**Kick-off: home tidying robot**

A home-service company wants to rent out robots that pick toys, shoes and clothes off the floor and put them in a basket. It owns the machines, repairs them itself, and loses rent while one stands still. We will develop a wheeled household robot with two arms, a camera head and one exchangeable gripper. The second arm must be ready for other tools later.

Plan on 300 a year. This is a premium product that lives in the living room, so no cable may show outside.

Targets:

- Parked with its arms folded, it fits a space 500 mm long, 450 mm wide and 650 mm high. Two people carry it upstairs, so it weighs 25 kg at most.
- Each arm handles 0.5 kg at 550 mm from shoulder to grip.
- It picks things off the floor, grips them up to 80 mm wide, and brings them over a basket's rim 250 mm high.
- On a level floor it stands safely with both arms loaded and stretched ahead.
- It drives at 0.3 m/s or more, and crosses 15 mm door sills with its arms folded.
- It stops before stairs, and when it touches something.
- It runs for 3 hours at an average of 60 W.
- A child or pet under a sinking arm bears 50 N at most, and can be freed by hand with the power off.
- A technician can exchange an arm in the customer's home without opening the base.

It works in dry rooms only. The charging station exists: it has two contacts 62 mm above the floor and 60 mm apart, gives 25.2 V at 2 A, and sends an infrared beacon. The robot backs into it.

Processes and suppliers are open.

---

**1. What floor and basket ask of the arms**

With the gripper pointing down, its tips lie 47 + 167 = 214 mm under the wrist, so picking from the floor needs the wrist at about 214 mm. Clearing a 250 mm rim with a level hand needs it near 300 mm. I give the wrist a range of 43 to 343 mm, so the hand can also reach in level under furniture.

**2. Arms that rise first, then swing level**

A shoulder that pitches would hold 0.5 × 9.81 × 0.55 = 2.7 N m of payload. A 2 kg arm balanced at half reach adds 5.4 N m, all day. I put each arm on a vertical lift instead, and make shoulder and elbow upright axes. At shoulder and elbow, gravity then loads the bearings, not the motors.

The upper link is 263 mm and the forearm 170 mm. The forearm folds under the upper link, along the body's flank. Straight, the arm reaches 263 + 170 + 47 + 154 = 634 mm to the middle of the pads.

**3. A lift that can only push up**

A Tr8 × 8 screw drives each carriage on a miniature profile rail. A nut fixed to the carriage would press the motor's full force on whatever lies below, so the carriage only rests on its nut. A trapped hand bears the arm, about 27 N by estimate, plus 5 N of payload. The carriage lifts 25 − 3.5 = 21.5 mm off the nut by hand, even with the brake shut.

At full reach, 32 N × 0.71 m from the rail is 23 N m. Over blocks 44 mm apart that is about 520 N each, against a rating of 4.61 kN.

**4. One joint, used four times**

Shoulders and elbows share one module: a frameless motor, a 100 to 1 strain wave reducer, a crossed roller bearing and a hollow centre for the cables. One spare serves four places; only the clamp under its bearing differs.

| Axis | Needs | Has, rated |
|---|---|---|
| Lift | 32 N | 80 N |
| Shoulder | 0.5 kg m² (estimate) to 90°/s in 0.3 s: 2.6 N m | 5 N m |
| Shoulder bearing | 32 × 0.634 = 20 N m | 63 N m |
| Elbow | less than the shoulder | 5 N m |
| Wrist pitch | payload 4.9 × 0.20 = 1.0, hand about 0.3 N m | 2.4 N m |
| Wrist roll | payload up to 120 mm off axis: 0.6 N m | 0.6 N m |
| Head tilt | 0.5 kg (estimate) × 9.81 × 0.052 = 0.26 N m | 0.9 N m |
| Head pan | upright: friction and inertia | 0.9 N m |

**5. A hand that clicks on**

The gripper slides on a 32 mm stainless spigot. Magnets draw it home and a sprung latch locks it. Both arms have the spigot.

One servo turns two meshed 44 mm cranks, and outer links keep the fingers parallel. The cranks swing from −8° to 63°, which opens the fingers by 2 × 44 × (sin 63° + sin 8°) = 91 mm. At 0.6 N m each pad presses with at least 0.6 / (2 × 0.044) = 6.8 N. At a friction of 0.5 the two hold 6.8 N, against 4.9 N.

**6. Standing on four castors, driving on two sprung wheels**

Drive wheels with rear castors alone would need the weight behind the axle, at x −24. With both arms ahead it moves to about x 77 (estimate). So four castors carry the robot, and their treads stand as near as x 135 in front. A steel chassis, 2.4 kg of ballast and a 20 mm steel castor beam keep the weight low and to the rear.

Rigid drive wheels could hang in the air between castors, so each trails on a sprung mount. The spring gives 97 × 22.6 / 78 = 28 N on the tyre, and the drive's own weight 6 N more. The wheel rises 15 mm for a sill. Acetal skids beside the castors ramp up at 20° and leave each castor a 4 mm step.

**7. Edges, knocks and pinches**

The front floor sensors look down at 45°. They see the floor 103 mm ahead of the front castors' treads. The bumper slides 8 mm and trips after 1.2 mm. Near obstacles the robot creeps at 0.10 m/s, so that it stops within the 6.8 mm that are left. A safety edge guards the upper end of each arm's slot.

**8. Power and hidden cables**

The pack holds 21.6 V × 10 Ah = 216 Wh. Each arm's loom rolls in an energy chain at 28 mm radius, eight times its diameter, and then runs inside the joints. The tool's 5 V lead crosses the roll axis on a slip ring. Its 1.8 A peak is split over two rings, 0.9 A each, because a ring bears 1 A.

**Making it at 300 a year**

- Covers and wheel rims: injection moulded ABS, walls mostly 2 to 2.4 mm, with 0.6° to 1° of draft on most walls. They set the look and repeat for years.
- Bumper, neck, saddles, palm and its hood, fingers and cranks: sintered PA12, since undercuts and solid sections would make moulds dear.
- Chassis, ballast, castor bridges, spine and flat plates: cut from sheet and bent where needed, with no tooling.
- Columns, carriages, the arms' beams, spars and brackets, and wheel arches: milled aluminium.
- Joint housings, hubs, shoulder caps and wrist caps: turned.
- Bought: motors, reducers, bearings, rails, wrist actuators, servos, cameras, lidar, computer, battery, castors, tyres, chains and slip rings.

**Putting it together**

1. Set the sprung wheels, front castors, skids, lidar and bumper on the chassis.
2. Add ballast, castor beam, battery, and the shelf with lift motors and chain mast. Put on the nose cover.
3. Bolt on the columns with their carriages, then the spine with its boards, and the roof. Lay the looms.
4. Fit side frames, haunches, sills, tail cover, rear castors and rear shell. The front stays open.
5. Build the arms on the bench, bolt each to its carriage with two screws, and plug it in from the front.
6. Close the front shell, set on the panels, fit neck and head, and click on the gripper.

To exchange an arm, pull off the magnetic panels, take out two screws, remove the front shell and unplug its camera. Then undo the saddle's screw, the plug and the arm's two screws.

**Check against the brief**

The saddle's tongue and the palm's hood are in the model that follows. None of the other changes to the design named below is; all of those hold up its release.

- Parked size: met. 431 mm long over the finger tips, 382 mm wide over gripper and wrist cap, 550 mm high. The soft nose and edges named under Touch must keep within 500 by 450 mm. Looking fully down, the back of the head rises to about 654 mm, so the controller parks it level.
- Mass: about 24 kg by the pieces' volumes and stated masses, with 0.3 kg of leads by estimate. That leaves 1 kg for nose, edges, bellows and slot bands; to be weighed.
- Payload and reach: met by calculation, 0.5 kg at 634 mm, on the arm that carries the gripper. The other arm has the same drives, spigot and contacts, so it is ready for other tools, and carries as much with one as long and heavy as the gripper.
- Floor, width and basket: met. The tips reach the floor, the fingers open 91 mm, and the level palm's underside reaches 320 mm. What hangs more than 93 mm under the grip needs the wrist tilted up to clear the rim.
- Stability: standing still, met by estimate; under a push, missed. With both arms loaded and ahead, the centre of weight lies 58 mm behind the front treads and holds the robot down with 245 × 0.058 = 14.2 N m. The sprung wheels push up 159 mm behind those treads, with 2 × 34 × 0.159 = 10.8 N m, so 3.4 N m keeps the rear castors down. A slope of 3° takes 245 × 0.20 × tan 3° = 2.6 N m of that; ballast 40 mm long instead of 62 mm would leave only 1.3 N m. On steeper slopes the controller folds the arms itself. With both arms ahead the robot only creeps, as a sudden stop from 0.40 m/s brings 25 × 0.40² / 2 = 2.0 J, about what tips it. But 3.4 / 0.622 = 5.5 N down on a hand 622 mm ahead already lifts the rear castors, and less than 14.2 / 0.622 = 23 N tips the robot: the lift must yield before that, which has to be worked out and tested.
- Speed: met, 0.40 m/s.
- Sills: to be tested. The estimated push is 52 N folded; the drives give 2 × 1.5 / 0.048 = 62 N. With both arms stretched ahead it can't cross.
- Stairs: to be tested. Stopping takes an estimated 52 to 67 mm of the 103 mm ahead. Backwards, the corner sensors see 74 mm beyond the rear treads, and only 54 mm until the castors have swung round, so it reverses at creep.
- Touch: missed at the back and flanks, which have range sensors but no bumper, and at the folded gripper, whose tips stand 51 mm ahead of the bumper; soft safety edges must guard the back and flanks, reach out past the folded arms and leave the charging contacts free, and the folded gripper must lie behind the bumper's front even when that is pushed in. At the bumper itself, met at creep by calculation: the same braking takes 52 to 67 × (0.10 / 0.40)² = 3 to 4 mm of the 6.8 mm left after it trips, and 26 ms remain to react; from 0.15 m/s it would take 7 to 9 mm. At full speed, missed. An obstacle that no sensor sees, hit at full speed, uses up the bumper's travel. It needs a soft nose deeper than the full stop; where the floor sensors then go has to be worked out. That a swinging arm stops at a touch isn't shown: how its motor currents and encoders can tell one must be settled before release, and tried.
- Running time: 216 / 60 = 3.6 h, met by calculation with a new pack. Three hours take 180 Wh, so the pack must be exchanged before it ages to 180 / 216 = 83% of its capacity.
- Sinking arm: 32 N by estimate, as long as the motor stops within the nut's 21.5 mm of play; to be tested. Only the play that is then left lets a hand lift the arm free, so the motor must stop early enough to leave room for that; how early has to be worked out.
- Arm exchange: met, the base stays closed.
- Charging station: met, contacts at 62 mm height and 60 mm apart, with two beacon receivers.
- Hidden cables: missed at the neck, where three leads cross the open 20 mm up to the head. A bellows must hide them; how it follows 70° of tilt has to be worked out. Between slot and saddle about 4 mm of each arm's loom would lie bare, so a tongue on the saddle covers it. In the gripper's mouth a hood covers the palm camera's flat lead, which would show when the fingers open.
- Dry rooms: met; the gaps between covers are not sealed.
- Cost: not costed.
- Weak spot: the arm's slot is 13 mm wide, so a finger can enter it. The brush, the safety edge and slow travel over the last 25 mm reduce the risk but don't remove it. A band that travels with the carriage must close the slot; its drag must neither hold the carriage off its nut nor bring a sinking arm's 32 N over 50 N, which has to be tested.

design.py (build123d, millimetres) builds the pieces and their assembly, and ends with product, the parts list, where each made piece names the folder of its shop programs. Its other words: bodies: what moves as one, the first standing still; joins: how the copies of a body hold; joints: a tree, each at 0 in the pose drawn; stops: copies that meet at the end of a range; loops: pins that close a linkage; couples: gears, screws, belts and cables; rolls: how it runs on the floor; springs: their two ends; cables: drawn only; order: each copy with the way it comes from, and how far; show: about six seconds of the product at work; along: threaded on before the wire is fixed; bends: pressed aside as the other moves; yearly: how many are made in a year; spec: the ratings, loads, sizes and flows of such a product; drives: what moves each axis; tools: tool points with their payload. Part 1 of 6:

FILE: design.py
"""Home tidying robot: a two-wheeled base, a body with two lifts, two folding arms, an exchangeable gripper and a camera head."""

import functools
import math

from build123d import *


def polar(r, count, start=0):
    return [(r * math.cos(math.radians(start + 360 * k / count)), r * math.sin(math.radians(start + 360 * k / count))) for k in range(count)]


# The robot faces +x. Its right side (RIGHT = -1) is at -y. Heights are counted from the floor.
RIGHT, LEFT = -1, 1
SIDES = (RIGHT, LEFT)
SEAM = 0.6  # gap between two covers
WALL = 2.0  # covers of head, arms and gripper
BIG_WALL = 2.4  # covers of base and body
RIB_T = 1  # at its tip
DRAFT, LEAST_DRAFT, SHUT_OFF = 1, 0.6, 3  # of moulded walls; of those that must look parallel; of edges where steel shuts on steel

# Base
BASE_REAR, BASE_FRONT, BASE_HALF = -187, 187, 163
BASE_REAR_R, BASE_FRONT_R = 34, 44
BASE_TOP_R, BASE_BOTTOM_R = 16, 10
NOSE_TOP, HAUNCH_TOP = 76, 123
HAUNCH_END, NOSE_START = -22, 62  # the S-bend from the haunch down to the nose
BASE_SEAM_X, BROW_INSET = 63, 7
BASE_FLANGE = 24  # width of the foot that rests on the chassis
FOOT_R = 6  # blend of body into base; the shells stand on its top
SILL_X, SILL_TOP, SILL_TOE = (-110, 134), 53, 39
SKIRT_WALL = 3.2  # of sills and tail cover at their foot; it thins upward
POD_X, POD_Z, POD_R, POD_RIM, POD_FACE = (-168, 8), (41, 115), 31, 2, 164.5
POD_LAND, POD_RIB, POD_ROOT = 3, 1.4, 152  # a raised rim and two ribs carry trim and panel: their widths, and how far in they reach
POD_PANEL_X, POD_PANEL_Z, POD_PANEL_R, POD_PANEL_T = (-152, -4), (47, 108), 21, 5
BUMPER_X, BUMPER_Z, BUMPER_HALF, BUMPER_R = (138, 193), (29.4, 71.5), 164.5, 46
RECESS_X, RECESS_Y, RECESS_Z = 126, 158.5, (35, 68.5)  # the sunk strip behind each end of the bumper
POCKET_Y, POCKET_Z, POCKET_DEEP = (94, 116), (38, 66), 1  # round the two eyes in the bumper's front

# Body
BODY_REAR, BODY_FRONT, BODY_HALF, BODY_TOP = -163, 164, 100, 475
BODY_REAR_R, BODY_FRONT_R, BODY_EDGE_R = 80, 68, 45
BODY_SEAM_X = 20
NECK_HOLE = 58
FRAME_X, FRAME_TOP, FRAME_R, FRAME_Y, FRAME_T = (-132, 121), 440, 42, 97, 2
FRAME_LIFT = 2  # its lower edge runs this far over the base
LEDGE_W, LEDGE_T, TAB_R, TAB_T = 6, 1.2, 6, 3  # it lies on the shells' ledges, and is screwed to their tabs
# For each shell: the way it faces, its end, the radius there, its flanks' draft, and where the side frame's edge meets its foot
SHELLS = {"rear": (-1, BODY_REAR, BODY_REAR_R, LEAST_DRAFT, (FRAME_X[0], HAUNCH_TOP + FOOT_R)), "front": (1, BODY_FRONT, BODY_FRONT_R, DRAFT, (FRAME_X[1], NOSE_TOP + FOOT_R))}
PANEL_X, PANEL_Z, PANEL_R, PANEL_T, PANEL_WALL = (-104, 77), (148, 425), 38, 7.5, 1.7
SLOT_X, SLOT_W, SLOT_Z = 98, 13, (80.5, 404)
EYE_Z, EYE_W, EYE_H, EYE_FACE, EYE_BLEND, EYE_EDGE_R = 188, 112, 30, 177, 4, 2.5  # the raised oval of the front camera

# Head
HEAD_X = BODY_SEAM_X  # the pan axis
HEAD_L, HEAD_W, HEAD_Z = 188, 180, (500, 550)
HEAD_CORNER_R, HEAD_SIDE_R, HEAD_TOP_R, HEAD_BOTTOM_R = 56, 230, 21, 20
HEAD_SEAM_Z, HEAD_RIM = 512, 2.8  # the top shell's rim reaches so far in
CROWN_INSET, CROWN_T = 22, 1.5  # the grey top panel
VISOR_Z, VISOR_ARC, VISOR_T, VISOR_CORNER = (509, 537), 146, 1.5, 9
VISOR_R, VISOR_SUNK = 128, 1.5
VISOR_AXIS = HEAD_L / 2 - VISOR_SUNK - VISOR_R

# Arms
SHOULDER_X, ARM_Y = 123, 142
UPPER_L, FORE_L = 263, 170
ELBOW_X = SHOULDER_X - UPPER_L
WRIST_X, WRIST_Z = ELBOW_X + FORE_L, 174
LINK_R = 29.5  # half the links' width
UPPER_Z, UPPER_TOP_R, UPPER_BOTTOM_R, UPPER_SEAM_Z = (256, 293), 10, 4, 270
KNUCKLE_Z, KNUCKLE_SEAM = 216, 5  # the elbow's parting; the upright seam stands this far before the axis
DRUM_R, DRUM_Z = 37, (241, 326)  # the shoulder's cylinder
DRUM_BLEND, KNUCKLE_BLEND = 6, 7  # the links flow into it, and into the elbow's knuckle
SHOULDER_CAP_D, SHOULDER_CAP_H, SHOULDER_CAP_R = 64, 16, 4
ELBOW_CAP_D, ELBOW_CAP_H = 42, 3
FORE_Z, FORE_EDGE_R, FORE_SEAM_Z = (173, 208), 7, 189
BARREL_R, BARREL_RAMP = 28.5, 18  # the wrist's barrel, and the slope that leads down to it
CHEEK_R, CHEEK_T, CHEEK_Y = 27, 8, 30.5  # the bright wrist cheek; its inner face from the link's middle
WRIST_CAP_D, WRIST_CAP_H = 48, 5
TOOL_OFFSET, TOOL_BACK = 15, 47  # the tool's axis from the link's middle, its back from the pitch axis

# Gripper, from its back face along the roll axis
PALM_L, PALM_W, PALM_H, PALM_NOSE_R, PALM_EDGE_R = 91, 78, 46, 29, 11
INLAY_X, INLAY_H, INLAY_T = (5, 46), 21, 1.5
MOUTH_X, MOUTH_H = 47, 20
FINGER_ROWS = [(85, 2.5, 26, 8.5), (92, 2.5, 26.2, 9.6), (100, 2.5, 26, 10.8), (111, 2.5, 25, 11), (123, 5, 23.5, 10.5), (136, 5.5, 21, 9.7), (148, 1.5, 18.3, 9), (158, 0.5, 16, 8.4), (167, 0.5, 14, 8)]  # x, inner y, outer y, half height
FINGER_EDGE_R, FINGER_TIP_R = 5.5, 4
SADDLE_ROWS = [(211, [(-16, -15, 9), (-30, -28, 8), (-22, -33, 6)]), (219, [(-7, -5, 18), (-36, -22, 14), (-20, -31, 8)]), (240, [(0, 0, 27), (-40, -20, 15), (-18, -29, 10)])]  # height, corner circles
SADDLE_WALL = 1.5

# Threads and holes
PITCH = {2: 0.4, 2.5: 0.45, 3: 0.5, 4: 0.7, 5: 0.8, 6: 1}
CLEAR = {2: 2.4, 2.5: 2.9, 3: 3.4, 4: 4.5, 5: 5.5}
PILOT = {2.2: 1.7, 2.9: 2.3}  # for screws that cut their own thread in plastic
BOND = 0.03  # play of a seat that is bonded with retaining compound
JOINT_PLAY = 0.05  # of a pilot that is pushed in by hand, and of a pin in a drilled eye
COUNTERSINK_D = 6.8  # for ISO 10642 M3
LEAD_IN = 0.4  # chamfer of seats and spigots
NIP = 0.1  # a bearing's ring stands this far proud of its seat, so that the screws squeeze it
MAGNET_D, MAGNET_T, PAN_HEAD = 6, 3, 2.4  # panels, caps and crown cling by magnets to the steel heads of the screws that they hide

CHASSIS_Z, CHASSIS_T = 25, 4
CHASSIS_TOP = CHASSIS_Z + CHASSIS_T
CHASSIS_X, CHASSIS_HALF, CHASSIS_R = (-175, 176), 147, 3
WHEEL_X, WHEEL_D, WHEEL_W, WHEEL_Y, RIM_D, LUGS = -24, 96, 25, 130, 76, 24  # WHEEL_Y: its inner face
AXLE_Z = WHEEL_D / 2
MOTOR_FACE_Y, MOUNT_T, MOUNT_R, MOTOR_BAY, MOTOR_BAY_Y = 119, 10, 19, (-46, -2), 7  # a motor sinks into its bay in the chassis
GEAR_MOTOR_D, GEAR_MOTOR_HOLES, GEAR_MOTOR_BOSS = 36, polar(14, 4, 45), 22  # face of a 36 mm planetary gear motor
HUB_BOSS, HUB_FLANGE, HUB_PILOT, HUB_STEPS, HUB_SET_Z = 20, 40, 14, (1, 9, 13, 17), 5
HUB_HOLES = polar(15, 4, 45)
CASTORS = [(x, s * 118) for x in (145, -133) for s in SIDES]  # all four are rigid, and the weight lies between them in every pose
CASTOR_WHEEL, CASTOR_TREAD, CASTOR_TRAIL, CASTOR_H, CASTOR_ROOM = 50, 14, 10, 61, 38  # CASTOR_ROOM: the radius that it swivels in
CASTOR_PLATE, CASTOR_PLATE_T, CASTOR_HOLES = 36, 2, [(a, b) for a in (-13, 13) for b in (-13, 13)]
BRIDGE_T, BRIDGE_R, BRIDGE_HEEL, BRIDGE_HOLES = 4, 4, -70, [(-56, -9), (-56, 9)]  # from the front castor's axis
# Each wheel trails on a sprung mount, so that its load doesn't hang on the arms' pose. Its own thrust presses it down further, by half of that thrust.
THRESHOLD = 15  # the highest door sill; it is crossed with one arm stretched ahead at most
SWING_AT, SWING_R, SWING_PIN = (54, 38), 8, (8, 25)  # the pivot's x and height; diameter and length of its shoulder
SWING_L = math.dist(SWING_AT, (WHEEL_X, AXLE_Z))
SWING_SLOPE, SWING_TOP = (math.asin((AXLE_Z + rise - SWING_AT[1]) / SWING_L) for rise in (0, THRESHOLD))
SWING_SAG = math.atan((SWING_AT[1] - SWING_R - CHASSIS_TOP) / (SWING_AT[0] - MOTOR_BAY[1]))  # so far under level, it lies on the edge of the bay
SWING_RANGE = (-math.degrees(SWING_SLOPE + SWING_SAG), math.degrees(SWING_TOP - SWING_SLOPE))
BUSH_D, BUSH_L, BUSH_FLANGE, BUSH_T, BUSH_PLAY = 10, 10, 15, 1, 0.1
ARCH_X, ARCH_TOP, ARCH_T, ARCH_FOOT, ARCH_LEG, ARCH_BLOCK = (-76, 63), 105, 8, 47, 12, 34  # it bridges the bay; its pivot block begins at ARCH_BLOCK
ARCH_Y = (MOTOR_FACE_Y - SWING_PIN[1] + BUSH_T + BUSH_PLAY, MOTOR_FACE_Y - BUSH_T - BUSH_PLAY)
ARCH_FEET = [(x, ARCH_Y[0] + ARCH_T / 2) for x in (-70, -53, 8)] + [(41, 110)]
ANCHORS, ANCHOR_D, ANCHOR_L, ANCHOR_GROOVE, ANCHOR_NECK = ((-41, 99), (52, 63)), 7, 11, 8, 4  # the spring's hooks: on the arch, and on the mount's horn
SWING_SPRING_D, SWING_WIRE, SWING_COILS, SWING_STRETCH = 13, 1.8, 26, 33  # it pulls with 97 N: 34 N on each tyre
SWING_FITTED = math.dist(*ANCHORS) + ANCHOR_NECK
SKID_Y, SKID_T, SKID_FLAT, SKID_RAMP, SKID_SLOPE, SKID_Z = 56, 12, 10, 35, 20, 4  # beside each castor a skid rides up a door sill, and leaves it a step of SKID_Z
SKID_SCREWS, SKID_SEAT, SKID_NOTCH = (-14, 14), 12.5, 6
# The eyes round the base's left half: place, bearing from ahead, dip. The first three watch the floor 100 before the castors and 20 to 30 outside the tyres.
EYES = {"front": ((184, 102, 57), 20, 45), "side": ((70, 146, 38), 90, 45), "corner": ((-169, 145, 40), 135, 45), "behind": ((-179, 100, 62), 180, LEAST_DRAFT), "dock": ((-178, 21, 90), 180, LEAST_DRAFT)}
SENSOR_D, SENSOR_EAR, SENSOR_PILOT_L = 8, 9, 5.2  # a sensor's eye, from there to its screw, and that screw's hole
TAIL_EYES = ("corner", "behind", "dock")
LIDAR_X, LIDAR_HOLES = 156, [(-15, -15), (-15, 15), (15, 0)]
BUMPER_TRAVEL, FLAG_GAP = 8, 1.2  # FLAG_GAP: from a flag to its light barrier's beam. Near what lidar or cameras see, the robot creeps at 0.10 m/s and stops within 5
BUMPER_SHIFT, BUMPER_FLANGE, BUMPER_LIP = 2.5, 15, (10, 72)  # struck from the side, it shifts and slides back as far; its lower lip: width, half length
TONGUE_Y, TONGUE_W, TONGUE_T, GUIDE_X, GUIDE_D = 56, 20, 3.2, (122, 168), 5
POST_X, POST_Y, POST_W, POST_H, POST_FEET, BARRIER_SCREWS = (140, 160), 31, 20, 16, [(-3, -5), (3, 5)], [(-7, 0), (7, 0)]
SPRING_Z, SPRING_D, SPRING_WIRE, SPRING_FITTED, SPRING_FREE, SPRING_COILS = 40, 7, 0.6, 20, 27, 9
WINDOW_HALF, WINDOW_Z, WINDOW_T = 88, (52, 66), 1.5  # the lidar's window
BATTERY_X, BATTERY_W, BATTERY_H, BATTERY_VOLTS = (-150, -74), 118, 72, 21.6
BALLAST_X, BALLAST_HALF, BALLAST_T, BALLAST_PLATES = (-162, -100), 78, 8, 4  # the stack is as high as the castors
CROSS_X, CROSS_HALF, CROSS_T, PRONG_END, PRONG_Y = (-166, -113), 140, 20, -63, (44, 80)  # the castor beam lies on it, and the battery on the beam and its two prongs
BATTERY_Z, BALLAST_BOLTS = CASTOR_H + CROSS_T, [(x, s * 36) for x in (-152, -132) for s in SIDES]
BATTERY_STOPS = [(x, s * 50) for x in (BATTERY_X[0] - 5, BATTERY_X[1] + 5) for s in SIDES]
STRAP_W, STRAP_T, STRAP_FOOT, STRAP_R, STRAP_PAD = 50, 2, 18, 2, 4  # the pad is squeezed from 6
STRAP_SIDE, STRAP_TOP = BATTERY_W / 2 + 0.5, BATTERY_H + STRAP_PAD
STRAP_HOLES = [(x, s * 73) for x in (-16, 16) for s in SIDES]
TAIL_POSTS, SILL_POSTS, COVER_POST_H = [(-168, y) for y in (-70, 0, 70)], [(-85, 142), (52, 142), (100, 142)], 9.5
SHORT_LEG, LONG_LEG, INSERT_D, BOSS_D = 35, 80, 4, 8  # haunches and nose cover stand on standoffs, which screw into brass inserts
HAUNCH_LEGS = {SHORT_LEG: (40, 135), LONG_LEG: (-85, 128)}
NOSE_LEGS = [(x, s * y) for x, y in ((69, 120), (163, 74)) for s in SIDES]
CONTACT_Y, CONTACT_Z, CONTACT_SIZE = 30, 62, (22, 14, 1)

# Frame and lifts
COLUMN_X, COLUMN_Y, COLUMN_W = (52, 77), 66, 30
ROOF_Z, ROOF_T, ROOF_WINDOW = 450, 5, ((62, 80), (-40, 40))
COLUMN_L = ROOF_Z - CHASSIS_TOP
COLUMN_MID = (ROOF_Z + CHASSIS_TOP) / 2
COLUMN_POCKET, COLUMN_POCKET_R = (COLUMN_L - 44, 24, 19), 6  # length, width, depth
COLUMN_SCREWS, COLUMN_DOWEL = (-9, 9), (5, 0)
STAY_X, STAY_PITCH = 62, 129  # standoffs from column to side frame
RAIL_L, RAIL_H, BLOCK_PITCH = 396, 16, 44  # miniature rail 15
RAIL_HOLES = [40 * (k - 4.5) for k in range(10)]
BLOCK_HOLES = [(a, b) for a in (-10, 10) for b in (-12.5, 12.5)]
CARRIAGE_T, CARRIAGE_W, CARRIAGE_H = 10, 34, 87
CARRIAGE_X = COLUMN_X[1] + RAIL_H
BLADE_Z, BLADE_H, BLADE_END, BLADE_SCREWS = 223.5, 13, 129, (113.5, 124)  # the last two from the robot's middle
CARRIAGE_SCREWS = (-10, 10)
LIFT_RANGE = (-131, 169)
SCREW_Y, SCREW_LEAD = 24, 8  # lead screw Tr8 x 8
# A lead nut only pushes: the carriage rests on its flange, which slides on two guides. What lies under an arm bears only the arm's 27 N, and a hand lifts the arm off it, brake or no brake.
# The controller stops when the screw loses its load, and runs the last 25 at each end at 10 mm/s.
NUT_PLATE_T, NUT_PLATE_R, NUT_HOLES, NUT_GUIDE = 6, 13, polar(8, 2), (4, 25)
EDGE_Z, EDGE_W, EDGE_FOOT = (400, 405.5), 6, (20, 6)  # a safety edge shields the slot's upper end; when it is pressed, the lift backs off before its brake shuts
NUT_Z = BLADE_Z + CARRIAGE_H / 2
SHELF_X, SHELF_HALF, SHELF_T, SHELF_LEG = (62, 141), 47, 3, 75
SHELF_Z = CHASSIS_TOP + SHELF_LEG
SHELF_LEGS = [(x, s * 38) for x in (68, 128) for s in SIDES]
NEMA17_HOLES, NEMA17_BOSS = [(a, b) for a in (-15.5, 15.5) for b in (-15.5, 15.5)], 22
HOME_Y = 41  # the home sensors hang under the roof, where a folded arm can always go; the encoder's next index gives the zero
JOURNAL_D = 5  # under the thread's root of 5.5, so that the nut passes it
TOP_BEARING_HOLES, TOP_BEARING_FLANGE, TOP_BEARING_H = [(-12, 0), (12, 0)], 4.5, 8.5  # it is screwed down with the carriage at the top, which lines it up
# Each arm's loom rolls in an energy chain, on 8 times its own diameter. The chains stand on a mast before the lead screws, and on a bracket on each carriage.
CHAIN_X, CHAIN_W, CHAIN_H, CHAIN_R, CHAIN_L, CHAIN_FLOOR = 132, 16, 12, 28, 247, 1.5
CHAIN_END_L, CHAIN_SCREWS, CHAIN_Z = 22, [(-17, 0), (-9, 0)], 242  # an end link, from its pin; the height of the moving pin
CHAIN_FIXED_Z = CHAIN_Z + sum(LIFT_RANGE) / 2
CLIP_DROP, CLIP_SCREW = 27, (-6.5, 0)  # a screwed clip grips the loom this far under each pin
MAST_X, MAST_T, MAST_Z, MAST_FEET, MAST_CLIPS = (120, 140), 8, (SHELF_Z + SHELF_T, 287), [(125, 0), (135, 0)], (135, CHAIN_FIXED_Z - CLIP_DROP)
CHAIN_Y = (MAST_T / 2 + CHAIN_H / 2, MAST_T / 2 + CHAIN_H / 2 + 2 * CHAIN_R)  # its fixed and its moving leg
TOW_Z, TOW_FOOT, TOW_WALL, TOW_SHELF, TOW_SCREWS = (196, 251), 3, 9, 2, [(-12.5, -22), (-12.5, 22)]  # the chain's bracket
ARM_SOCKET, ARM_SOCKET_Z, ARM_PLUG_L = (10, 8), (191, 208), 8  # Micro-Fit 3.0, 2 x 3
SPINE_X, SPINE_T, SPINE_R, SPINE_FLANGE, SPINE_SCREW_Y = (-68, 46), 2, 2, 22, 14
SPINE_ARCH, SPINE_STEP = (MOTOR_BAY, 72), (-26, 404)  # room for the wheel motors, and for the pan servo
SPINE_FEET, SPINE_TOPS = (-57, 10, 34), (-58, -36)
SPINE_WINDOWS, GROMMET_AT, GROMMET_HOLE = [((-44, 22), (150, 260)), ((-26, 4), (322, 352))], (-12, 101), 20
BOARD_X, BOARD_T, BOARD_R, BOARD_LIFT = -11, 1.6, 4, 6
POWER_BOARD, POWER_Z, POWER_HOLES = (104, 160), 205, [(a, b) for a in (-46, 46) for b in (-74, 0, 74)]
POWER_FUSE, FUSE_PEG = (-24, -52), 2.4  # holder of an ATO blade fuse
SERVO_BOARD, SERVO_Z, SERVO_HOLES = (84, 36), (312, 362), [(-38, -14), (38, 14)]
POWER_SOCKETS = {"battery": (-30, -72), "charger": (-10, -72), "right wheel": (8, -72), "left wheel": (30, -72), "switch": (-45, -56), "rear sensors": (-45, -34), "thermistor": (-45, -12), "stop": (-45, 18), "fan": (-45, 36),
                 "front sensors": (45, -54), "lidar": (45, -14), "right arm": (45, 18), "left arm": (45, 42), "edges": (45, 60), "computer": (-26, 72), "head": (-4, 72), "lifts": (18, 72)}
SERVO_SOCKETS, SOCKET_H = {"in": (36.5, 0), "out": (-36.5, 0), "motor": (22, -13), "sensors": (20, 13.5), "home": (-26, 13.5)}, 7
COMPUTER_SOCKETS = (-27, -9, 9, 27)
COMPUTER, COMPUTER_Z, COMPUTER_HOLES = (100, 80), 355, [(a, b) for a in (-44, 44) for b in (-30, 30)]
SINK_X, SINK_Y, SINK_H, SINK_FINS = (-35, 35), (-34, 20), 26, range(-33, 34, 6)  # its fins stand upright, and a fan of its own blows into them
TAB_Z = 413  # the ledges reach down to the upper tabs
TAB_SCREWS = {"rear": [(-92, 185), (-92, 385), (-15, TAB_Z)], "front": [(42, TAB_Z)]}  # side frame to shells
STAY_SCREWS = [(STAY_X, COLUMN_MID + k * STAY_PITCH / 2) for k in (-1, 1)]
FRAME_FLOAT = 1.5  # the side frames' holes are slots that go this far up and down: the covers stand on one another, and their height scatters
HATCH_X, HATCH_Z, HATCH_R, HATCH_T = (-80, 50), (158, 400), 20, 0.8  # service opening behind the grey panel; its cover comes off only with a tool
PANEL_MAGNETS = [(*at, HATCH_T) for at in TAB_SCREWS["rear"][:2] + TAB_SCREWS["front"]] + [(*STAY_SCREWS[0], 0)]  # x, height, what lies under the screw's head
STOP_AT, SWITCH_AT, FAN_AT, SPEAKER_Z, INLET_Z = (-24, 362), (0, 305), (30, 368), 240, 180  # on the back; the fan draws the air out right behind the heat sink
WELL_MOUTH, WELL_FLOOR, WELL_DEEP = 56, 40, 20  # the stop button stands in a well, where no wall can press it
FAN_HOLES = [(a, b) for a in (-16, 16) for b in (-16, 16)]
SWITCH_HOLE, LENS_HOLE = 20, 13
CAMERA, CAMERA_EARS, LENSES = (76, 20, 16), (-44, 44), [(18 * (k - 1.5), 0) for k in range(4)]

# Head drives
SERVO_CASE, SERVO_NOSE, HORN_H = (45, 25, 35), 10, 3  # bus servo: length, width, height along its axis
SERVO_SCREWS, HORN_HOLES = [(x, y) for x in (-16, -31) for y in (-10, 10)], polar(7, 4)
NECK_BEARING, NECK_BEARING_Z = (50, 65, 7), 462
SEAT_D, SEAT_HOLES = 78, polar(35.8, 3)
TURNTABLE_D, TURNTABLE_Z, NECK_CABLE_R = 66, (477, 480), 17.5
NECK_SLEEVE, NECK_HOLES, HORN_SCREW_Z = 10.5, polar(18, 3, 60), 468.5
NECK_WAY = (8, 19)  # a USB plug of 16 x 7.5 passes
TILT_X, TILT_Z, FORK_T, FORK_SINK = 52, 520, 5, 1  # from the pan axis
TILT_SCREWS = [(TILT_X + x, TILT_Z + z) for x, z in SERVO_SCREWS[1::2]]
TILT_RANGE = (-10, 60)  # further up, the back of the head would meet the body
FORK_Y = SERVO_CASE[2] / 2 + HORN_H
FORK_SLOT_X = (0, 73)  # the fork's slots in the head's floor
HEAD_POSTS = [(x, s * 56) for x in (-44, 28) for s in SIDES]
HEAD_WAY_X, HEAD_WAY_D = (13, 43), 10  # the cables' slot in the head's floor
NOTCH_D, NOTCH_AT = 12, (CROWN_INSET - HEAD_L / 2 - 1, 0)  # lets a nail under the crown's rear edge
HEAD_SCREW_Z = HEAD_Z[1] - CROWN_T - MAGNET_T - PAN_HEAD
HEAD_POST_TOP = HEAD_SCREW_Z - 2.5
HEAD_CAMERA_X, MICROPHONE_X, MICROPHONE_SCREWS = 66, -50, (-16, 16)

# The joint of shoulders and elbows; heights from the lower face of its crossed roller bearing
JOINT_D, TIE_HOLES = 52, polar(23.25, 6, 30)
ROLLER_BEARING, COLLAR_D, SHOULDER_BORE = (25, 41, 8), 31, 35
OUTPUT_Z, OUTPUT_HOLES = (-3, 10), polar(9.5, 6, 30)
CUP_THREAD, CUP_HOLES = 3, polar(6, 6)  # the flexspline's face of a strain wave set 11: six M3 on a circle of 12
CUP_BORE, CUP_BOSS, CUP_BOSS_T, CUP_ROOM, CUP_WASHER_T = 7, 17.5, 2.35, 30, 1
SPLINE_D, SPLINE_Z, SPLINE_T, SPLINE_HOLES, TEETH_D, RATIO = 40, 27.2, 5, polar(17.5, 6), 27.94, 100
SPLIT_Z, JOINT_H, JOINT_CAP_T, TIE_SINK, SET_SCREW_Z = 36.5, 76, 3, 1.3, 34
ROTOR_BEARING, ROTOR_BEARING_Z = (12, 21, 5), 37.5  # two 6801
STATOR_D, STATOR_Z, STATOR_T, WINDING_H, ROTOR_BORE = 40, 52, 8, 3.6, 17  # frameless motor 40 x 8
SHAFT_END, SHAFT_BORE, SHAFT_TOP = 10, 7, 66
ENCODER_D, ENCODER_Z, TUBE_D, TUBE_WALL, TUBE_Z = 41, 67, 6, 0.5, (-12.5, 72)
SHOULDER_Z, ELBOW_Z = 248, 207
CRADLE_Z, CRADLE_ANGLE, CRADLE_SEAT = 60.5, 35, 33  # two screws draw the elbow's housing into the end of the beam; they point at its axis, and are driven from outside
CAP_ROOF, WRIST_CAP_ROOF = 1.5, 3
DECK_SCREW_Z = DRUM_Z[1] + SHOULDER_CAP_H - CAP_ROOF - MAGNET_T - PAN_HEAD

# Links
BEAM_Z, BEAM_HALF, BEAM_FLOOR, BEAM_RING_R, LID_T = (259, 283), 22, 3.5, 34, 3
BEAM_BAYS, BAY_HALF, BAY_R, WAY_HALF, WAY_DEEP = [(-128, -38), (-226, -136)], 19.5, 5.5, 6, 9
LID_HOLES = [(x, s * 16) for x in (-33.5, -132, -231.5) for s in SIDES]
BEAM_FEET, FLANGE_HOLES, KNUCKLE_HOLES = [(-132, 0), (-230.5, -8), (-230.5, 8)], polar(30, 6, 30), [(-UPPER_L, -12), (-UPPER_L, 12)]
BAY_BOARD_LIFT = 3
UPPER_RIBS, FORE_RIBS = range(-220, -50, 40), range(15, 100, 40)
SPAR_Z, SPAR_HALF, SPAR_WALL, SPAR_END_WALL, SPAR_TOP, SPAR_END = (178, 198), 20, 2.5, 6, 3, FORE_L - 26
SPAR_SIDE_X, SPAR_SIDE_Z, SPAR_POSTS = (112, 124, 136), 187, [(30, 10.5), (92, -10.5)]
TOOL_BOARD, TOOL_BOARD_X, TOOL_BOARD_HOLES, TOOL_SOCKETS = (50, 30), 61, [(-6, -11), (12, 11)], {"in": (-18, 0), "out": (21, 0)}
INLET_PEG, INLET_PEG_AT, INLET_H = 3, (-19.7, 0), 7.4  # the inlet is a lying Micro-Fit 3.0 socket, whose mouth looks at the elbow
PITCH_PLATE_T, PITCH_PLATE_R, PITCH_HOLES, PITCH_BOSS = 4, 22, polar(17, 4, 45), 27
PITCH_OUTPUT, PITCH_OUTPUT_HOLES = 24, polar(8.5, 4, 45)
MOUNT_FACE, MOUNT_HALF, MOUNT_L, MOUNT_HOLES = 40, 17, 31, [(35.5, 0), (33, -12.5), (33, 12.5)]
WRIST_RECESS, WRIST_WAY = (40, 4), (7, 3.2, 33)  # the cables' groove: width, depth, end
# Two flat cables of fine-stranded FEP cores cross the pitch hinge, and lie on each other in the groove. Each core has a pin of its own in the tool board's outlet.
WRIST_CORES, WRIST_CORE_D = ("WRIST", "GND", "CANH", "CANL"), 1  # AWG 24, 0.22 mm2, 3.5 A each
TOOL_CORES, TOOL_CORE_D = ("+5V", "GND", "+5V", "GND", "TOOL_CANH", "TOOL_CANL", "PRESENT"), 0.9  # AWG 26, 0.14 mm2, 2.2 A each; each has its own ring in the slip ring, and its own tool contact
CABLE_BUSH_BORE, CABLE_BUSH_L = 8, 3  # in the roll mount; it leaves the roll actuator's lead entry free beside the slip ring
ROLL_D, ROLL_L, ROLL_HOLES, ROLL_OUTPUT, ROLL_OUTPUT_HOLES = 28, 30, polar(10, 4, 45), 22, polar(8, 3, 30)
SPIGOT_D, SPIGOT_BORE, SPIGOT_L, SPIGOT_FLOOR, KEY_AT, TOOL_PLUG_D = 32, 29, 34, 3, (0, 12), 7
PLUG_KEY, PLUG_KEY_T = [(0, 0, 4.2), (0, 5, 2)], 1  # the flange that stops and clocks each half of the tool connector
GROOVE_D, GROOVE_Z = 30.4, (-4, -2)  # for the tool's latch
SPIGOT_FACE = MOUNT_FACE + ROLL_L + 2 + SPIGOT_FLOOR  # from the pitch axis
BRACKET_Z, BRACKET_LEG, BRACKET_POCKET, SADDLE_SCREW = (217, 230, 240), (-38, -30), (26, 6), (-11, -22)
BRACKET_CORNERS = [(0, 0, 17), (-33, -18, 5), (-33, -28, 5), (-14, -27, 6)]

# Gripper's works
SOCKET_L = SPIGOT_FACE - TOOL_BACK
MODULE, CRANK_TEETH, PINION_TEETH, PRESSURE_ANGLE, BACKLASH, GEAR_Z = 1.25, 20, 12, 25, 0.24, (7, 19)
CRANK_X, CRANK_Y, CRANK_L, CRANK_SHUT, CRANK_SWING = 63, MODULE * CRANK_TEETH / 2, 44, -8, 71
GRIP_RANGE = (-1, CRANK_SWING)  # past 0 the pads are squeezed
STAGGER, LINK_HALF, LINK_T, PIN_D, LINK_SCREW_D = (-10, 12), 3.5, 5.4, 3, 4  # STAGGER: from a crank to the outer link beside it
CRANK_REACH = (CRANK_L * math.cos(math.radians(CRANK_SHUT)), CRANK_L * math.sin(math.radians(CRANK_SHUT)))
FINGER_PINS = [(CRANK_X + CRANK_REACH[0] + a, CRANK_Y + CRANK_REACH[1] + b) for a, b in ((0, 0), STAGGER)]
PINION_WAY = 162  # from the right crank's axis
PINION_AT = tuple(c + MODULE * (CRANK_TEETH + PINION_TEETH) / 2 * f(math.radians(PINION_WAY)) for c, f in ((CRANK_X, math.cos), (-CRANK_Y, math.sin)))
PINION_TURN = PINION_WAY + 180 + 180 / PINION_TEETH  # a tooth of the right crank points at the pinion, so a gap points back
GRIP_SERVO, GRIP_SERVO_NOSE, GRIP_SERVO_Z, GRIP_SERVO_SCREWS = (20, 34, 23), 9, -19.5, [(-6, -5), (6, 20)]
GRIP_SHAFT_D, GRIP_SHAFT_FLAT, GRIP_FLAT_Z = 6, 2.5, (3.7, 12)  # the servo's D shaft
PALM_POSTS = [(x, s * 29) for x in (12, 38) for s in SIDES]
CRANK_PIN_Z = PALM_H / 2 - 32
TOOL_MAGNET_D, TOOL_MAGNET_Y = 10, 10  # they draw the tool home against its contacts, and the latch locks it there
LATCH_X, LATCH_T, LATCH_TRAVEL, LATCH_Z, LATCH_HALVES = SOCKET_L + (GROOVE_Z[0] + GROOVE_Z[1]) / 2, 1.5, 1.2, (-20.2, 18), (5, 24.5, 19)  # half widths of its tab, shoulders and head
LATCH_SPRING_Y, LATCH_SPRING_D, LATCH_WIRE, LATCH_FITTED, LATCH_FREE, LATCH_COILS = 22, 4, 0.4, 13.5, 17, 8
PAD_X, PAD_H, PAD_T, PAD_TOE, PALM_CAMERA_Z = (144, 165), 10, 2, 0.7, -15  # the pads toe in by the angle that the pivots' play lets the fingers splay
CLINCH_HOLE = 5.4  # of a self-clinching nut M4


# ---------------------------------------------------------------- shapes that many pieces use
UP = (Align.CENTER, Align.CENTER, Align.MIN)
DOWN = (Align.CENTER, Align.CENTER, Align.MAX)
FAR = 600
ALL = (-FAR, FAR)
CUT, KEEP = Mode.SUBTRACT, Mode.INTERSECT


def mid(span):
    return (span[0] + span[1]) / 2


def long(span):
    return abs(span[1] - span[0])


def flank(y):
    """The plane across the robot at y: its x is the robot's x, its y is the height, and it faces -y."""
    return Plane.XZ.offset(-y)


def oblong(xs, ys, r=0, grow=0):
    """A rectangle between two spans, with round corners."""
    with BuildSketch() as outline:
        with Locations((mid(xs), mid(ys))):
            if r:
                RectangleRounded(long(xs) + 2 * grow, long(ys) + 2 * grow, r + grow)
            else:
                Rectangle(long(xs) + 2 * grow, long(ys) + 2 * grow)
    return outline.sketch


def block(xs, ys, zs):
    with BuildPart() as part:
        with Locations((mid(xs), mid(ys), mid(zs))):
            Box(long(xs), long(ys), long(zs))
    return part.part


def prism(outline, span, plane=Plane.XY):
    """An outline drawn out between two distances from a plane."""
    with BuildPart() as part:
        with BuildSketch(plane.offset(min(span))):
            add(outline)
        extrude(amount=long(span))
    return part.part


def across(outline, ys):
    """An outline in x and height, drawn out between two values of y."""
    return prism(outline, (-ys[0], -ys[1]), Plane.XZ)


def rod(d, at, span, axis="z"):
    """A cylinder along an axis; at: its two other coordinates, in the order x, y, z."""
    centre = list(at)
    centre.insert("xyz".index(axis), mid(span))
    with BuildPart() as part:
        with Locations(tuple(centre)):
            Cylinder(d / 2, long(span), rotation={"x": (0, 90, 0), "y": (90, 0, 0), "z": (0, 0, 0)}[axis])
    return part.part


def polygon(corners):
    """An outline through corners (x, y) or (x, y, radius)."""
    with BuildSketch() as outline:
        with BuildLine():
            Polyline(*[c[:2] for c in corners], close=True)
        make_face()
        for c in corners:
            if len(c) > 2 and c[2] > 0:
                fillet(outline.vertices().sort_by_distance((c[0], c[1], 0))[0], c[2])
    return outline.sketch if outline.sketch.faces()[0].normal_at().Z > 0 else Sketch([-outline.sketch.faces()[0]])


def turned(profile):
    """A round body about z from its half section: corners (diameter, z) or (diameter, z, radius)."""
    with BuildPart() as part:
        with BuildSketch(Plane.XZ):
            add(polygon([(c[0] / 2, *c[1:]) for c in profile]))
        revolve(axis=Axis.Z)
    return part.part


def ring(outer, inner, zs):
    return turned([(inner, zs[0]), (outer, zs[0]), (outer, zs[1]), (inner, zs[1])])


def hull(circles):
    """The outline round circles (x, y, radius), given anticlockwise, joined by their tangents."""
    after = circles[1:] + circles[:1]
    ways = [math.atan2(b[1] - a[1], b[0] - a[0]) - math.acos((a[2] - b[2]) / math.dist(a[:2], b[:2])) for a, b in zip(circles, after)]
    on = lambda c, angle: (c[0] + c[2] * math.cos(angle), c[1] + c[2] * math.sin(angle))
    with BuildSketch() as outline:
        with BuildLine():
            for a, b, enters, leaves in zip(circles, after, ways[-1:] + ways[:-1], ways):
                ThreePointArc(on(a, enters), on(a, enters + (leaves - enters) % math.tau / 2), on(a, leaves))
                Line(on(a, leaves), on(b, leaves))
        make_face()
    return outline.sketch


def disc(d, at=(0, 0)):
    with BuildSketch() as outline:
        with Locations(at):
            Circle(d / 2)
    return outline.sketch


def facing(at, way, x=None):
    """The place at a point whose z looks the given way."""
    return Plane(origin=at, x_dir=x or ((0, 1, 0) if way[0] else (1, 0, 0)), z_dir=way).location


def rods(d, places, span, axis="z"):
    return [rod(d, at, span, axis) for at in places]


def slope(degrees):
    return math.tan(math.radians(degrees))


def tapered(outline, span, plane=Plane.XY, draft=DRAFT):
    """A prism with draft: outline(0) at the first distance from the plane, growing toward the second."""
    with BuildPart() as part:
        for distance, grow in zip(span, (0, long(span) * slope(draft))):
            with BuildSketch(plane.offset(distance)):
                add(outline(grow))
        loft(ruled=True)
    return part.part


def pegs(d, places, span, plane=Plane.XY, draft=DRAFT):
    """Round bosses or cores with draft: d across at the first distance, growing toward the second."""
    peg = turned([(0, span[0]), (d, span[0]), (d + 2 * long(span) * slope(draft), span[1]), (0, span[1])])
    return [plane.location * Pos(*at) * peg for at in places]


def drilled_depth(m, depth):
    """How deep the core drill's full diameter goes under a blind thread."""
    return depth + 3 * PITCH[m]


def tapped(m, depth, places, z, way=-1):
    """Blind threads that go down from z (way 1: up), each with its core hole and the drill's point."""
    core, deep = m - PITCH[m], drilled_depth(m, depth)
    hole = turned([(0, 0), (m, 0), (m, -depth), (core, -depth), (core, -deep), (0, -deep - 0.3 * core)])
    return [facing((*at, z), (0, 0, -way)) * hole for at in places]


def mirrored(shape):
    with BuildPart() as part:
        add(shape)
        mirror(about=Plane.XZ, mode=Mode.REPLACE)
    return part.part


def coil_room(d, wire, length):
    return ring(d, d - 2 * wire, (0, length))  # the room that a spring's coils take


# ---------------------------------------------------------------- the skin: with a wall, each gives the room inside
def base_line(lift):
    """The top of the base from rear to front: haunch, two tangent arcs, nose."""
    run, drop = NOSE_START - HAUNCH_END, HAUNCH_TOP - NOSE_TOP
    r = (run**2 + drop**2) / (4 * drop)
    sweep = math.degrees(math.asin(run / (2 * r)))
    with BuildLine() as line:
        Line((-FAR, HAUNCH_TOP + lift), (HAUNCH_END, HAUNCH_TOP + lift))
        CenterArc((HAUNCH_END, HAUNCH_TOP - r), r + lift, 90 - sweep, sweep)
        CenterArc((NOSE_START, NOSE_TOP + r), r - lift, 270 - sweep, sweep)
        Line((NOSE_START, NOSE_TOP + lift), (FAR, NOSE_TOP + lift))
    return line.line


def over_base(lift):
    """In x and height: all that lies over the base."""
    with BuildSketch() as side:
        with BuildLine():
            add(base_line(lift))
            Polyline((FAR, NOSE_TOP + lift), (FAR, FAR), (-FAR, FAR), (-FAR, HAUNCH_TOP + lift))
        make_face()
    return side.sketch if side.sketch.faces()[0].normal_at().Z > 0 else Sketch([-side.sketch.faces()[0]])


def base_plan(inset):
    rear, front, half = BASE_REAR + inset, BASE_FRONT - inset, BASE_HALF - inset
    return polygon([(rear, -half, BASE_REAR_R - inset), (front, -half, BASE_FRONT_R - inset), (front, half, BASE_FRONT_R - inset), (rear, half, BASE_REAR_R - inset)])


@functools.cache
def base_skin(wall=0):
    with BuildPart() as skin:
        add(tapered(lambda grow: base_plan(wall - grow), (CHASSIS_TOP + wall, HAUNCH_TOP + 10), draft=-DRAFT))
        add(across(over_base(-wall), ALL), mode=CUT)
        top = [f for f in skin.faces() if f.normal_at().Z > 0.1]
        fillet([e for f in top for e in f.edges() if sum(e in g.edges() for g in top) == 1], BASE_TOP_R - wall)
        fillet(skin.faces().sort_by(Axis.Z)[0].edges(), BASE_BOTTOM_R - wall)
    return skin.part


def body_plan(inset):
    rear, front = ((end - way * inset, BODY_HALF - inset - abs(end - BODY_SEAM_X) * slope(draft), BODY_EDGE_R - inset) for way, end, _, draft, _ in SHELLS.values())
    half = [rear, (BODY_SEAM_X, BODY_HALF - inset, 1000), front]
    return polygon([(x, -y, r) for x, y, r in half] + half[::-1])


@functools.cache
def deck_skin(wall=0):
    """The base, and the body's foot that flows out of it."""
    with BuildPart() as skin:
        add(base_skin(wall))
        add(prism(body_plan(wall), (SILL_TOP, HAUNCH_TOP + 30)))
        fillet([e for e in skin.edges(Select.NEW) if e.center().Z < HAUNCH_TOP + 1], FOOT_R + wall)
    return skin.part


def wedge(way, at, draft):
    """All between two flanks that pass through at = (x, +-y), and close in by the draft along x (way 1) or against it."""
    x, y = at
    half = [(x + reach, y - way * reach * slope(draft)) for reach in ALL]
    return prism(polygon([(a, -b) for a, b in half] + half[::-1]), ALL)


@functools.cache
def body_skin(which, wall=0):
    """The front or rear of the body, from a little past the seam; roof and flanks fall away from there by their draft."""
    way, end, r, draft, _ = SHELLS[which]
    start, end, foot = BODY_SEAM_X - way * 5, end - way * wall, NOSE_TOP - 8
    roof = lambda x: BODY_TOP - wall - way * (x - BODY_SEAM_X) * slope(DRAFT)
    with BuildPart() as skin:
        add(across(polygon([(start, foot), (end, foot), (end, roof(end), r - wall), (start, roof(start))]), ALL))
        add(wedge(way, (BODY_SEAM_X, BODY_HALF - wall), draft), mode=KEEP)
        sides = skin.faces().sort_by(Axis.Y)
        fillet([e for f in (sides[0], sides[-1]) for e in f.edges() if e.center().Z > foot + 1 and abs(e.center().X - start) > 1], BODY_EDGE_R - wall)
    return skin.part


def frame_outline(grow=0):
    """The side frame, in x and height."""
    with BuildSketch() as outline:
        add(oblong(FRAME_X, (0, FRAME_TOP), FRAME_R, grow))
        add(over_base(FRAME_LIFT - grow), mode=KEEP)
    return outline.sketch


def head_plan(inset=0):
    """Four flat arcs and four corner arcs."""
    a, b, big, small = HEAD_L / 2, HEAD_W / 2, HEAD_SIDE_R, HEAD_CORNER_R
    with BuildSketch() as outline:
        with Locations((a - big, 0)):
            Circle(big - inset)
        for centre in ((big - a, 0), (0, b - big), (0, big - b)):
            with Locations(centre):
                Circle(big - inset, mode=KEEP)
        fillet([v for v in outline.vertices() if min(abs(v.X), abs(v.Y)) > 1], small - inset)
    return outline.sketch


@functools.cache
def head_skin(wall=0):
    """It is widest where its lower edge's round ends."""
    with BuildPart() as skin:
        add(tapered(lambda grow: head_plan(wall - grow - (HEAD_BOTTOM_R - wall) * slope(DRAFT)), (HEAD_Z[0] + wall, HEAD_Z[1] - wall), draft=-DRAFT))
        fillet(skin.faces().sort_by(Axis.Z)[-1].edges(), HEAD_TOP_R - wall)
        fillet(skin.faces().sort_by(Axis.Z)[0].edges(), HEAD_BOTTOM_R - wall)
    return skin.part


@functools.cache
def upper_skin(way, wall=0):
    """About the shoulder's axis; the elbow lies at -x. It narrows upward for the top cover (way 1), and downward for the bottom cover (-1)."""
    lean = lambda r, z: r - wall - way * (z - UPPER_SEAM_Z) * slope(DRAFT if wall else LEAST_DRAFT)
    low, high, foot = UPPER_Z[0] + wall, UPPER_Z[1] - wall, KNUCKLE_Z + SEAM / 2 - wall
    half = [(lean(LINK_R, low), low, UPPER_BOTTOM_R - wall / 2), (lean(LINK_R, high), high, UPPER_TOP_R - wall)]
    with BuildPart() as skin:
        add(prism(polygon(half + [(-y, z, r) for y, z, r in half[::-1]]), (-UPPER_L, 0), Plane.YZ))
        with Locations(Pos(-UPPER_L, 0)):
            add(turned([(0, foot), (2 * lean(LINK_R, foot), foot), (2 * lean(LINK_R, high), high, UPPER_TOP_R - wall), (0, high)]))
        low, high = DRUM_Z[0] + wall, DRUM_Z[1] - wall
        add(turned([(0, low), *[(2 * lean(DRUM_R, z), z, 3 - wall) for z in (low, high)], (0, high)]))
        fillet([e for e in skin.edges(Select.NEW) if e.center().X > -2 * DRUM_R], DRUM_BLEND)
    return skin.part


@functools.cache
def fore_skin(way, wall=0):
    """About the elbow's axis; the wrist lies at +x. It narrows upward for the top cover (way 1), and downward for the bottom cover (-1)."""
    lean = lambda z: LINK_R - wall - way * (z - FORE_SEAM_Z) * slope(DRAFT)
    low, high, barrel, top = FORE_Z[0] + wall, FORE_Z[1] - wall, BARREL_R - wall, KNUCKLE_Z - SEAM / 2
    ramp = math.radians(BARREL_RAMP)
    touch = (FORE_L + barrel * math.sin(ramp), WRIST_Z + barrel * math.cos(ramp))
    crest = (touch[0] - (high - touch[1]) / math.tan(ramp), high)
    with BuildSketch() as side:
        with Locations((FORE_L, WRIST_Z)):
            Circle(barrel)
        add(polygon([(0, low), (FORE_L, low), touch, (*crest, 50 - wall), (0, high)]))
        fillet(side.vertices().sort_by_distance((FORE_L - barrel, low, 0))[0], 12 + wall)
    with BuildPart() as skin:
        add(across(side.sketch, ALL))
        add(prism(polygon([(-lean(0), 0), (lean(0), 0), (lean(top), top), (-lean(top), top)]), ALL, Plane.YZ), mode=KEEP)
        ends = skin.faces().sort_by(Axis.Y)
        fillet([e for f in (ends[0], ends[-1]) for e in f.edges() if e.center().X > 1], FORE_EDGE_R - wall)
        add(turned([(0, low), (2 * lean(low), low, FORE_EDGE_R - wall), (2 * lean(top), top), (0, top)]))
    return skin.part

def knuckle_blend(edge_r):
    """A crescent from the knuckle to a link's flat face at z = 0; it runs out before the link's round edges."""
    flat = LINK_R - edge_r
    neck = flat - KNUCKLE_BLEND - 0.1
    with BuildPart() as blend:
        with Locations((edge_r + KNUCKLE_BLEND, 0)):
            add(turned([(0, -1), (2 * flat - 0.1, -1), (2 * flat - 0.1, 0), (2 * neck, 0, KNUCKLE_BLEND), (2 * neck, KNUCKLE_BLEND + 0.1), (0, KNUCKLE_BLEND + 0.1)]))
    return blend.part


@functools.cache
def palm_skin(wall=0):
    half = PALM_W / 2 - wall
    with BuildPart() as skin:
        add(prism(oblong((-PALM_W, PALM_L - wall), (-half, half), PALM_NOSE_R - wall), (wall - PALM_H / 2, PALM_H / 2 - wall)))
        fillet(skin.edges().filter_by(Plane.XY), PALM_EDGE_R - wall)
        split(bisect_by=Plane.YZ.offset(wall))
        fillet(skin.faces().sort_by(Axis.X)[0].edges(), 3 - wall)
    return skin.part


@functools.cache
def finger_skin():
    """The left finger, shut."""
    with BuildPart() as skin:
        for x, inner, outer, half in FINGER_ROWS:
            with BuildSketch(Plane.YZ.offset(x)):
                add(oblong((inner, outer), (-half, half), FINGER_EDGE_R))
        loft()
        fillet(skin.faces().sort_by(Axis.X)[-1].edges(), FINGER_TIP_R)
    return skin.part


def saddle_skin(wall=0):
    """The black fairing under the left shoulder, about its axis."""
    with BuildPart() as skin:
        for (z, corners), lift in zip(SADDLE_ROWS, (wall, 0, wall)):
            with BuildSketch(Plane.XY.offset(z + lift)):
                add(hull([(x, y, r - 1.3 * wall) for x, y, r in corners]))
        loft()
    return skin.part


# ---------------------------------------------------------------- covers of base and body
def eye_outline(grow=0):
    return oblong((-EYE_W / 2, EYE_W / 2), (EYE_Z - EYE_H / 2, EYE_Z + EYE_H / 2), EYE_H / 2 - 1, grow)


def slot_outline(grow=0):
    return hull([(SLOT_X, SLOT_Z[0] + SLOT_W / 2, SLOT_W / 2 + grow), (SLOT_X, SLOT_Z[1] - SLOT_W / 2, SLOT_W / 2 + grow)])


def toe_at(z):
    """The end of a sill's toe, in x and height."""
    return SILL_X[1] + (z - SILL_TOE) * slope(SHUT_OFF), z


def past_toe():
    """All before a sill's toe and under its sunk strip."""
    return across(polygon([toe_at(0), (FAR, 0), (FAR, RECESS_Z[0]), toe_at(RECESS_Z[0])]), ALL)


def sill_outline():
    """In x and height: the base's lower strip, from the back to the bumper. Its seam follows the S-bend, and goes under the haunch's oval."""
    end = RECESS_X - SEAM / 2
    with BuildSketch() as outline:
        add(polygon([(-FAR, 0), toe_at(0), toe_at(SILL_TOE - SEAM / 2), (end, SILL_TOE - SEAM / 2), (end - (HAUNCH_TOP - SILL_TOE) * slope(DRAFT), HAUNCH_TOP), (-FAR, HAUNCH_TOP)]))
        add(over_base(SILL_TOP - NOSE_TOP - SEAM / 2), mode=CUT)
        add(oblong(POD_X, POD_Z, POD_R, POD_RIM + SEAM), mode=CUT)
    return outline.sketch


def skirt_room():
    """It opens upward."""
    with BuildPart() as room:
        add(tapered(lambda grow: base_plan(SKIRT_WALL - grow), (CHASSIS_TOP + BIG_WALL, HAUNCH_TOP), draft=LEAST_DRAFT))
        fillet(room.faces().sort_by(Axis.Z)[0].edges(), BASE_BOTTOM_R - SKIRT_WALL)
    return room.part


def skirt_side(way):
    """All before (way 1) or behind (-1) the short joint under each oval."""
    edge = [(SILL_X[0] + way * (SEAM / 4 + (z - CHASSIS_TOP) * slope(DRAFT)), z) for z in (0, FAR)]
    return polygon(edge + [(way * FAR, FAR), (way * FAR, 0)])


@functools.cache
def skirt():
    """Sills and tail cover as one strip, with the foot that rests on the chassis."""
    with BuildPart() as strip:
        add(base_skin())
        add(skirt_room(), mode=CUT)
        add(across(sill_outline(), ALL), mode=KEEP)
        add(prism(base_plan(BASE_FLANGE), (0, CHASSIS_TOP + 5)), mode=CUT)
        add(rods(2 * CASTOR_ROOM, CASTORS, (0, CHASSIS_TOP + 6)), mode=CUT)
        for s in SIDES:
            add(block((WHEEL_X - WHEEL_D / 2 - 2, WHEEL_X + WHEEL_D / 2 + 2), (s * (WHEEL_Y - 5), s * (WHEEL_Y + WHEEL_W + 2)), (0, CHASSIS_TOP + 6)), mode=CUT)
    return strip.part


def over_foot(which, lift=0):
    """All on a shell's side of the seam and over its foot, which rises toward its end."""
    way, _, _, _, (x, z) = SHELLS[which]
    ends = [(a, z + lift + way * (a - x) * slope(SHUT_OFF)) for a in (BODY_SEAM_X + way * SEAM / 2, way * FAR)]
    return across(polygon(ends + [(a, FAR) for a, _ in ends[::-1]]), ALL)


def over_deck(which):
    """What the body takes of the deck's skin: the room of a shell, and that of the side frames."""
    way, _, _, _, (x, z) = SHELLS[which]
    with BuildSketch() as frame:
        add(polygon([(x + way * rise * slope(SHUT_OFF), z + FRAME_LIFT - FOOT_R + rise) for rise in ALL] + [(-way * FAR, rise) for rise in ALL[::-1]]))
        add(over_base(FRAME_LIFT), mode=KEEP)
    return [over_foot(which), across(frame.sketch, ALL)]


def foot_lip(which):
    """The low lip that locates a shell on its base cover."""
    way, end, *_ = SHELLS[which]
    with BuildPart() as lip:
        add(prism(body_plan(BIG_WALL / 2), ALL))
        add(over_foot(which), mode=CUT)
        add(prism(body_plan(BIG_WALL + 0.4), ALL))
        add(over_foot(which, -2), mode=KEEP)
        add([over_foot(which, 2.5), prism(body_plan(BIG_WALL + 2), ALL)], mode=CUT)
        add(block((end - way * 18, way * FAR), ALL, ALL), mode=KEEP)
    return lip.part


def leg_boss(at, leg):
    """A boss under the deck for a standoff's insert, cored up to the wall."""
    low = CHASSIS_TOP + leg
    with BuildPart() as boss:
        add(pegs(BOSS_D, [at], (low, low + 20)))
        with Locations((*at, low)):
            add(turned([(0, 0), (INSERT_D, 0), (INSERT_D, 6), (INSERT_D - 0.5, 20), (0, 20)]), mode=CUT)
        add(deck_skin(BIG_WALL - 0.6), mode=KEEP)
    return boss.part


def posts(places):
    """Posts that stand on the chassis, for screws from below."""
    return pegs(6.5, places, (CHASSIS_TOP + COVER_POST_H, CHASSIS_TOP))


def pilots(places):
    return pegs(PILOT[2.9] - 0.1, places, (CHASSIS_TOP + COVER_POST_H, CHASSIS_TOP), draft=LEAST_DRAFT)


def eye_at(name, s=LEFT):
    """A sensor's place: its z is the way it looks, its x points to its screw."""
    (x, y, z), bearing, dip = EYES[name]
    ahead, aside, level = math.cos(math.radians(bearing)), math.sin(math.radians(bearing)), math.cos(math.radians(dip))
    return facing((x, s * y, z), (ahead * level, s * aside * level, -math.sin(math.radians(dip))), (-aside, s * ahead, 0))


def eye_seats(places, skin):
    """Bosses from the sensors out to a cover's wall."""
    boss = prism(hull([(0, 0, SENSOR_D / 2 + 2), (SENSOR_EAR, 0, 3.5)]), (0, 25))
    with BuildPart() as seats:
        add([at * boss for at in places])
        add(skin, mode=KEEP)
    return seats.part


def eye_holes(places):
    return [at * rod(SENSOR_D + 0.5, (0, 0), (0, 25)) for at in places]


def eye_plan(name, xs, ys, grow):
    """A rectangle on the floor under a left sensor: x along its bearing, y toward its screw."""
    (x, y, _), bearing, _ = EYES[name]
    return Pos(x, y) * Rot(0, 0, bearing) * oblong(xs, ys, 1, grow)


def eye_rib(name):
    """An upright rib for a left sensor's screw."""
    with BuildPart() as rib:
        add(tapered(lambda grow: eye_plan(name, (-3, 8), (SENSOR_EAR - 2, SENSOR_EAR + 2), grow), (EYES[name][0][2] + 3, CHASSIS_TOP), draft=LEAST_DRAFT))
        split(bisect_by=Plane(eye_at(name)))
        add(base_skin(1), mode=KEEP)
    return rib.part


def floor_window(name):
    """A left sensor sees the floor through it."""
    return tapered(lambda grow: eye_plan(name, (0, 14), (-SENSOR_D / 2 - 0.3, SENSOR_D / 2 + 0.3), grow), (CHASSIS_TOP + 7, CHASSIS_Z), draft=SHUT_OFF)


def eye_pilot(at):
    return at * rod(PILOT[2.2], (SENSOR_EAR, 0), (0, SENSOR_PILOT_L))


def contact_outline(grow=0):
    return oblong((-CONTACT_SIZE[0] / 2, CONTACT_SIZE[0] / 2), (-CONTACT_SIZE[1] / 2, CONTACT_SIZE[1] / 2), 3, grow)


def over_sills():
    """In x and height: all over sills and bumper."""
    top = BUMPER_Z[1] + SEAM
    with BuildSketch() as side:
        add(over_base(SILL_TOP - NOSE_TOP + SEAM / 2))
        add(polygon([(RECESS_X - top * slope(SHUT_OFF), 0), (FAR, 0), (FAR, top), (RECESS_X, top)]), mode=CUT)
    return side.sketch


def past_seam(way):
    """In x and height: all before (way 1) or behind (-1) the base's cross seam."""
    edge = [(BASE_SEAM_X + way * (SEAM / 4 + (z - SILL_TOP) * slope(LEAST_DRAFT)), z) for z in (0, FAR)]
    return polygon(edge + [(way * FAR, FAR), (way * FAR, 0)])


def deck_side(way):
    """All over the sills on that side of the seam."""
    with BuildSketch() as side:
        add([over_sills(), oblong(POD_X, POD_Z, POD_R)])
        add(past_seam(way), mode=KEEP)
    return across(side.sketch, ALL)


def left_of_middle():
    """The two haunches meet in the middle of the back."""
    edge = [(SEAM / 4 + (z - SILL_TOP + NOSE_TOP - HAUNCH_TOP) * slope(LEAST_DRAFT), z) for z in (0, FAR)]
    return prism(polygon(edge + [(FAR, FAR), (FAR, 0)]), ALL, Plane.YZ)


def pod_ring(xs, zs, r, out, width):
    """A land for trim and panel, raised from the left haunch's flank."""
    span = (-POD_FACE, -POD_ROOT)
    with BuildPart() as land:
        with Locations((mid(POD_PANEL_X), 0, mid(POD_Z))):
            add(tapered(lambda grow: pod_outline(xs, zs, r, out + grow), span, Plane.XZ))
            add(tapered(lambda grow: pod_outline(xs, zs, r, out - width - grow), span, Plane.XZ), mode=CUT)
    return land.part


@functools.cache
def make_left_haunch():
    rim = pod_ring(POD_X, POD_Z, POD_R, POD_RIM, POD_LAND)
    with BuildPart() as cover:
        add(deck_skin())
        add(rim)
        fillet(cover.edges(Select.NEW).sort_by(Axis.Z)[-1], BIG_WALL / 2)
        add(deck_side(-1), mode=KEEP)
        add([rim, *[pod_ring(POD_PANEL_X, POD_PANEL_Z, POD_PANEL_R, out, POD_RIB) for out in (-1, 2.4)]])
        add(deck_skin(BIG_WALL), mode=CUT)
        add(over_deck("rear"), mode=CUT)  # nothing lies behind the side frame: the haunch pulls off sideways and bares the wheel
        add(foot_lip("rear"))
        add([leg_boss(at, leg) for leg, at in HAUNCH_LEGS.items()])
        add(left_of_middle(), mode=KEEP)
    return cover.part


def make_right_haunch():
    return mirrored(make_left_haunch())
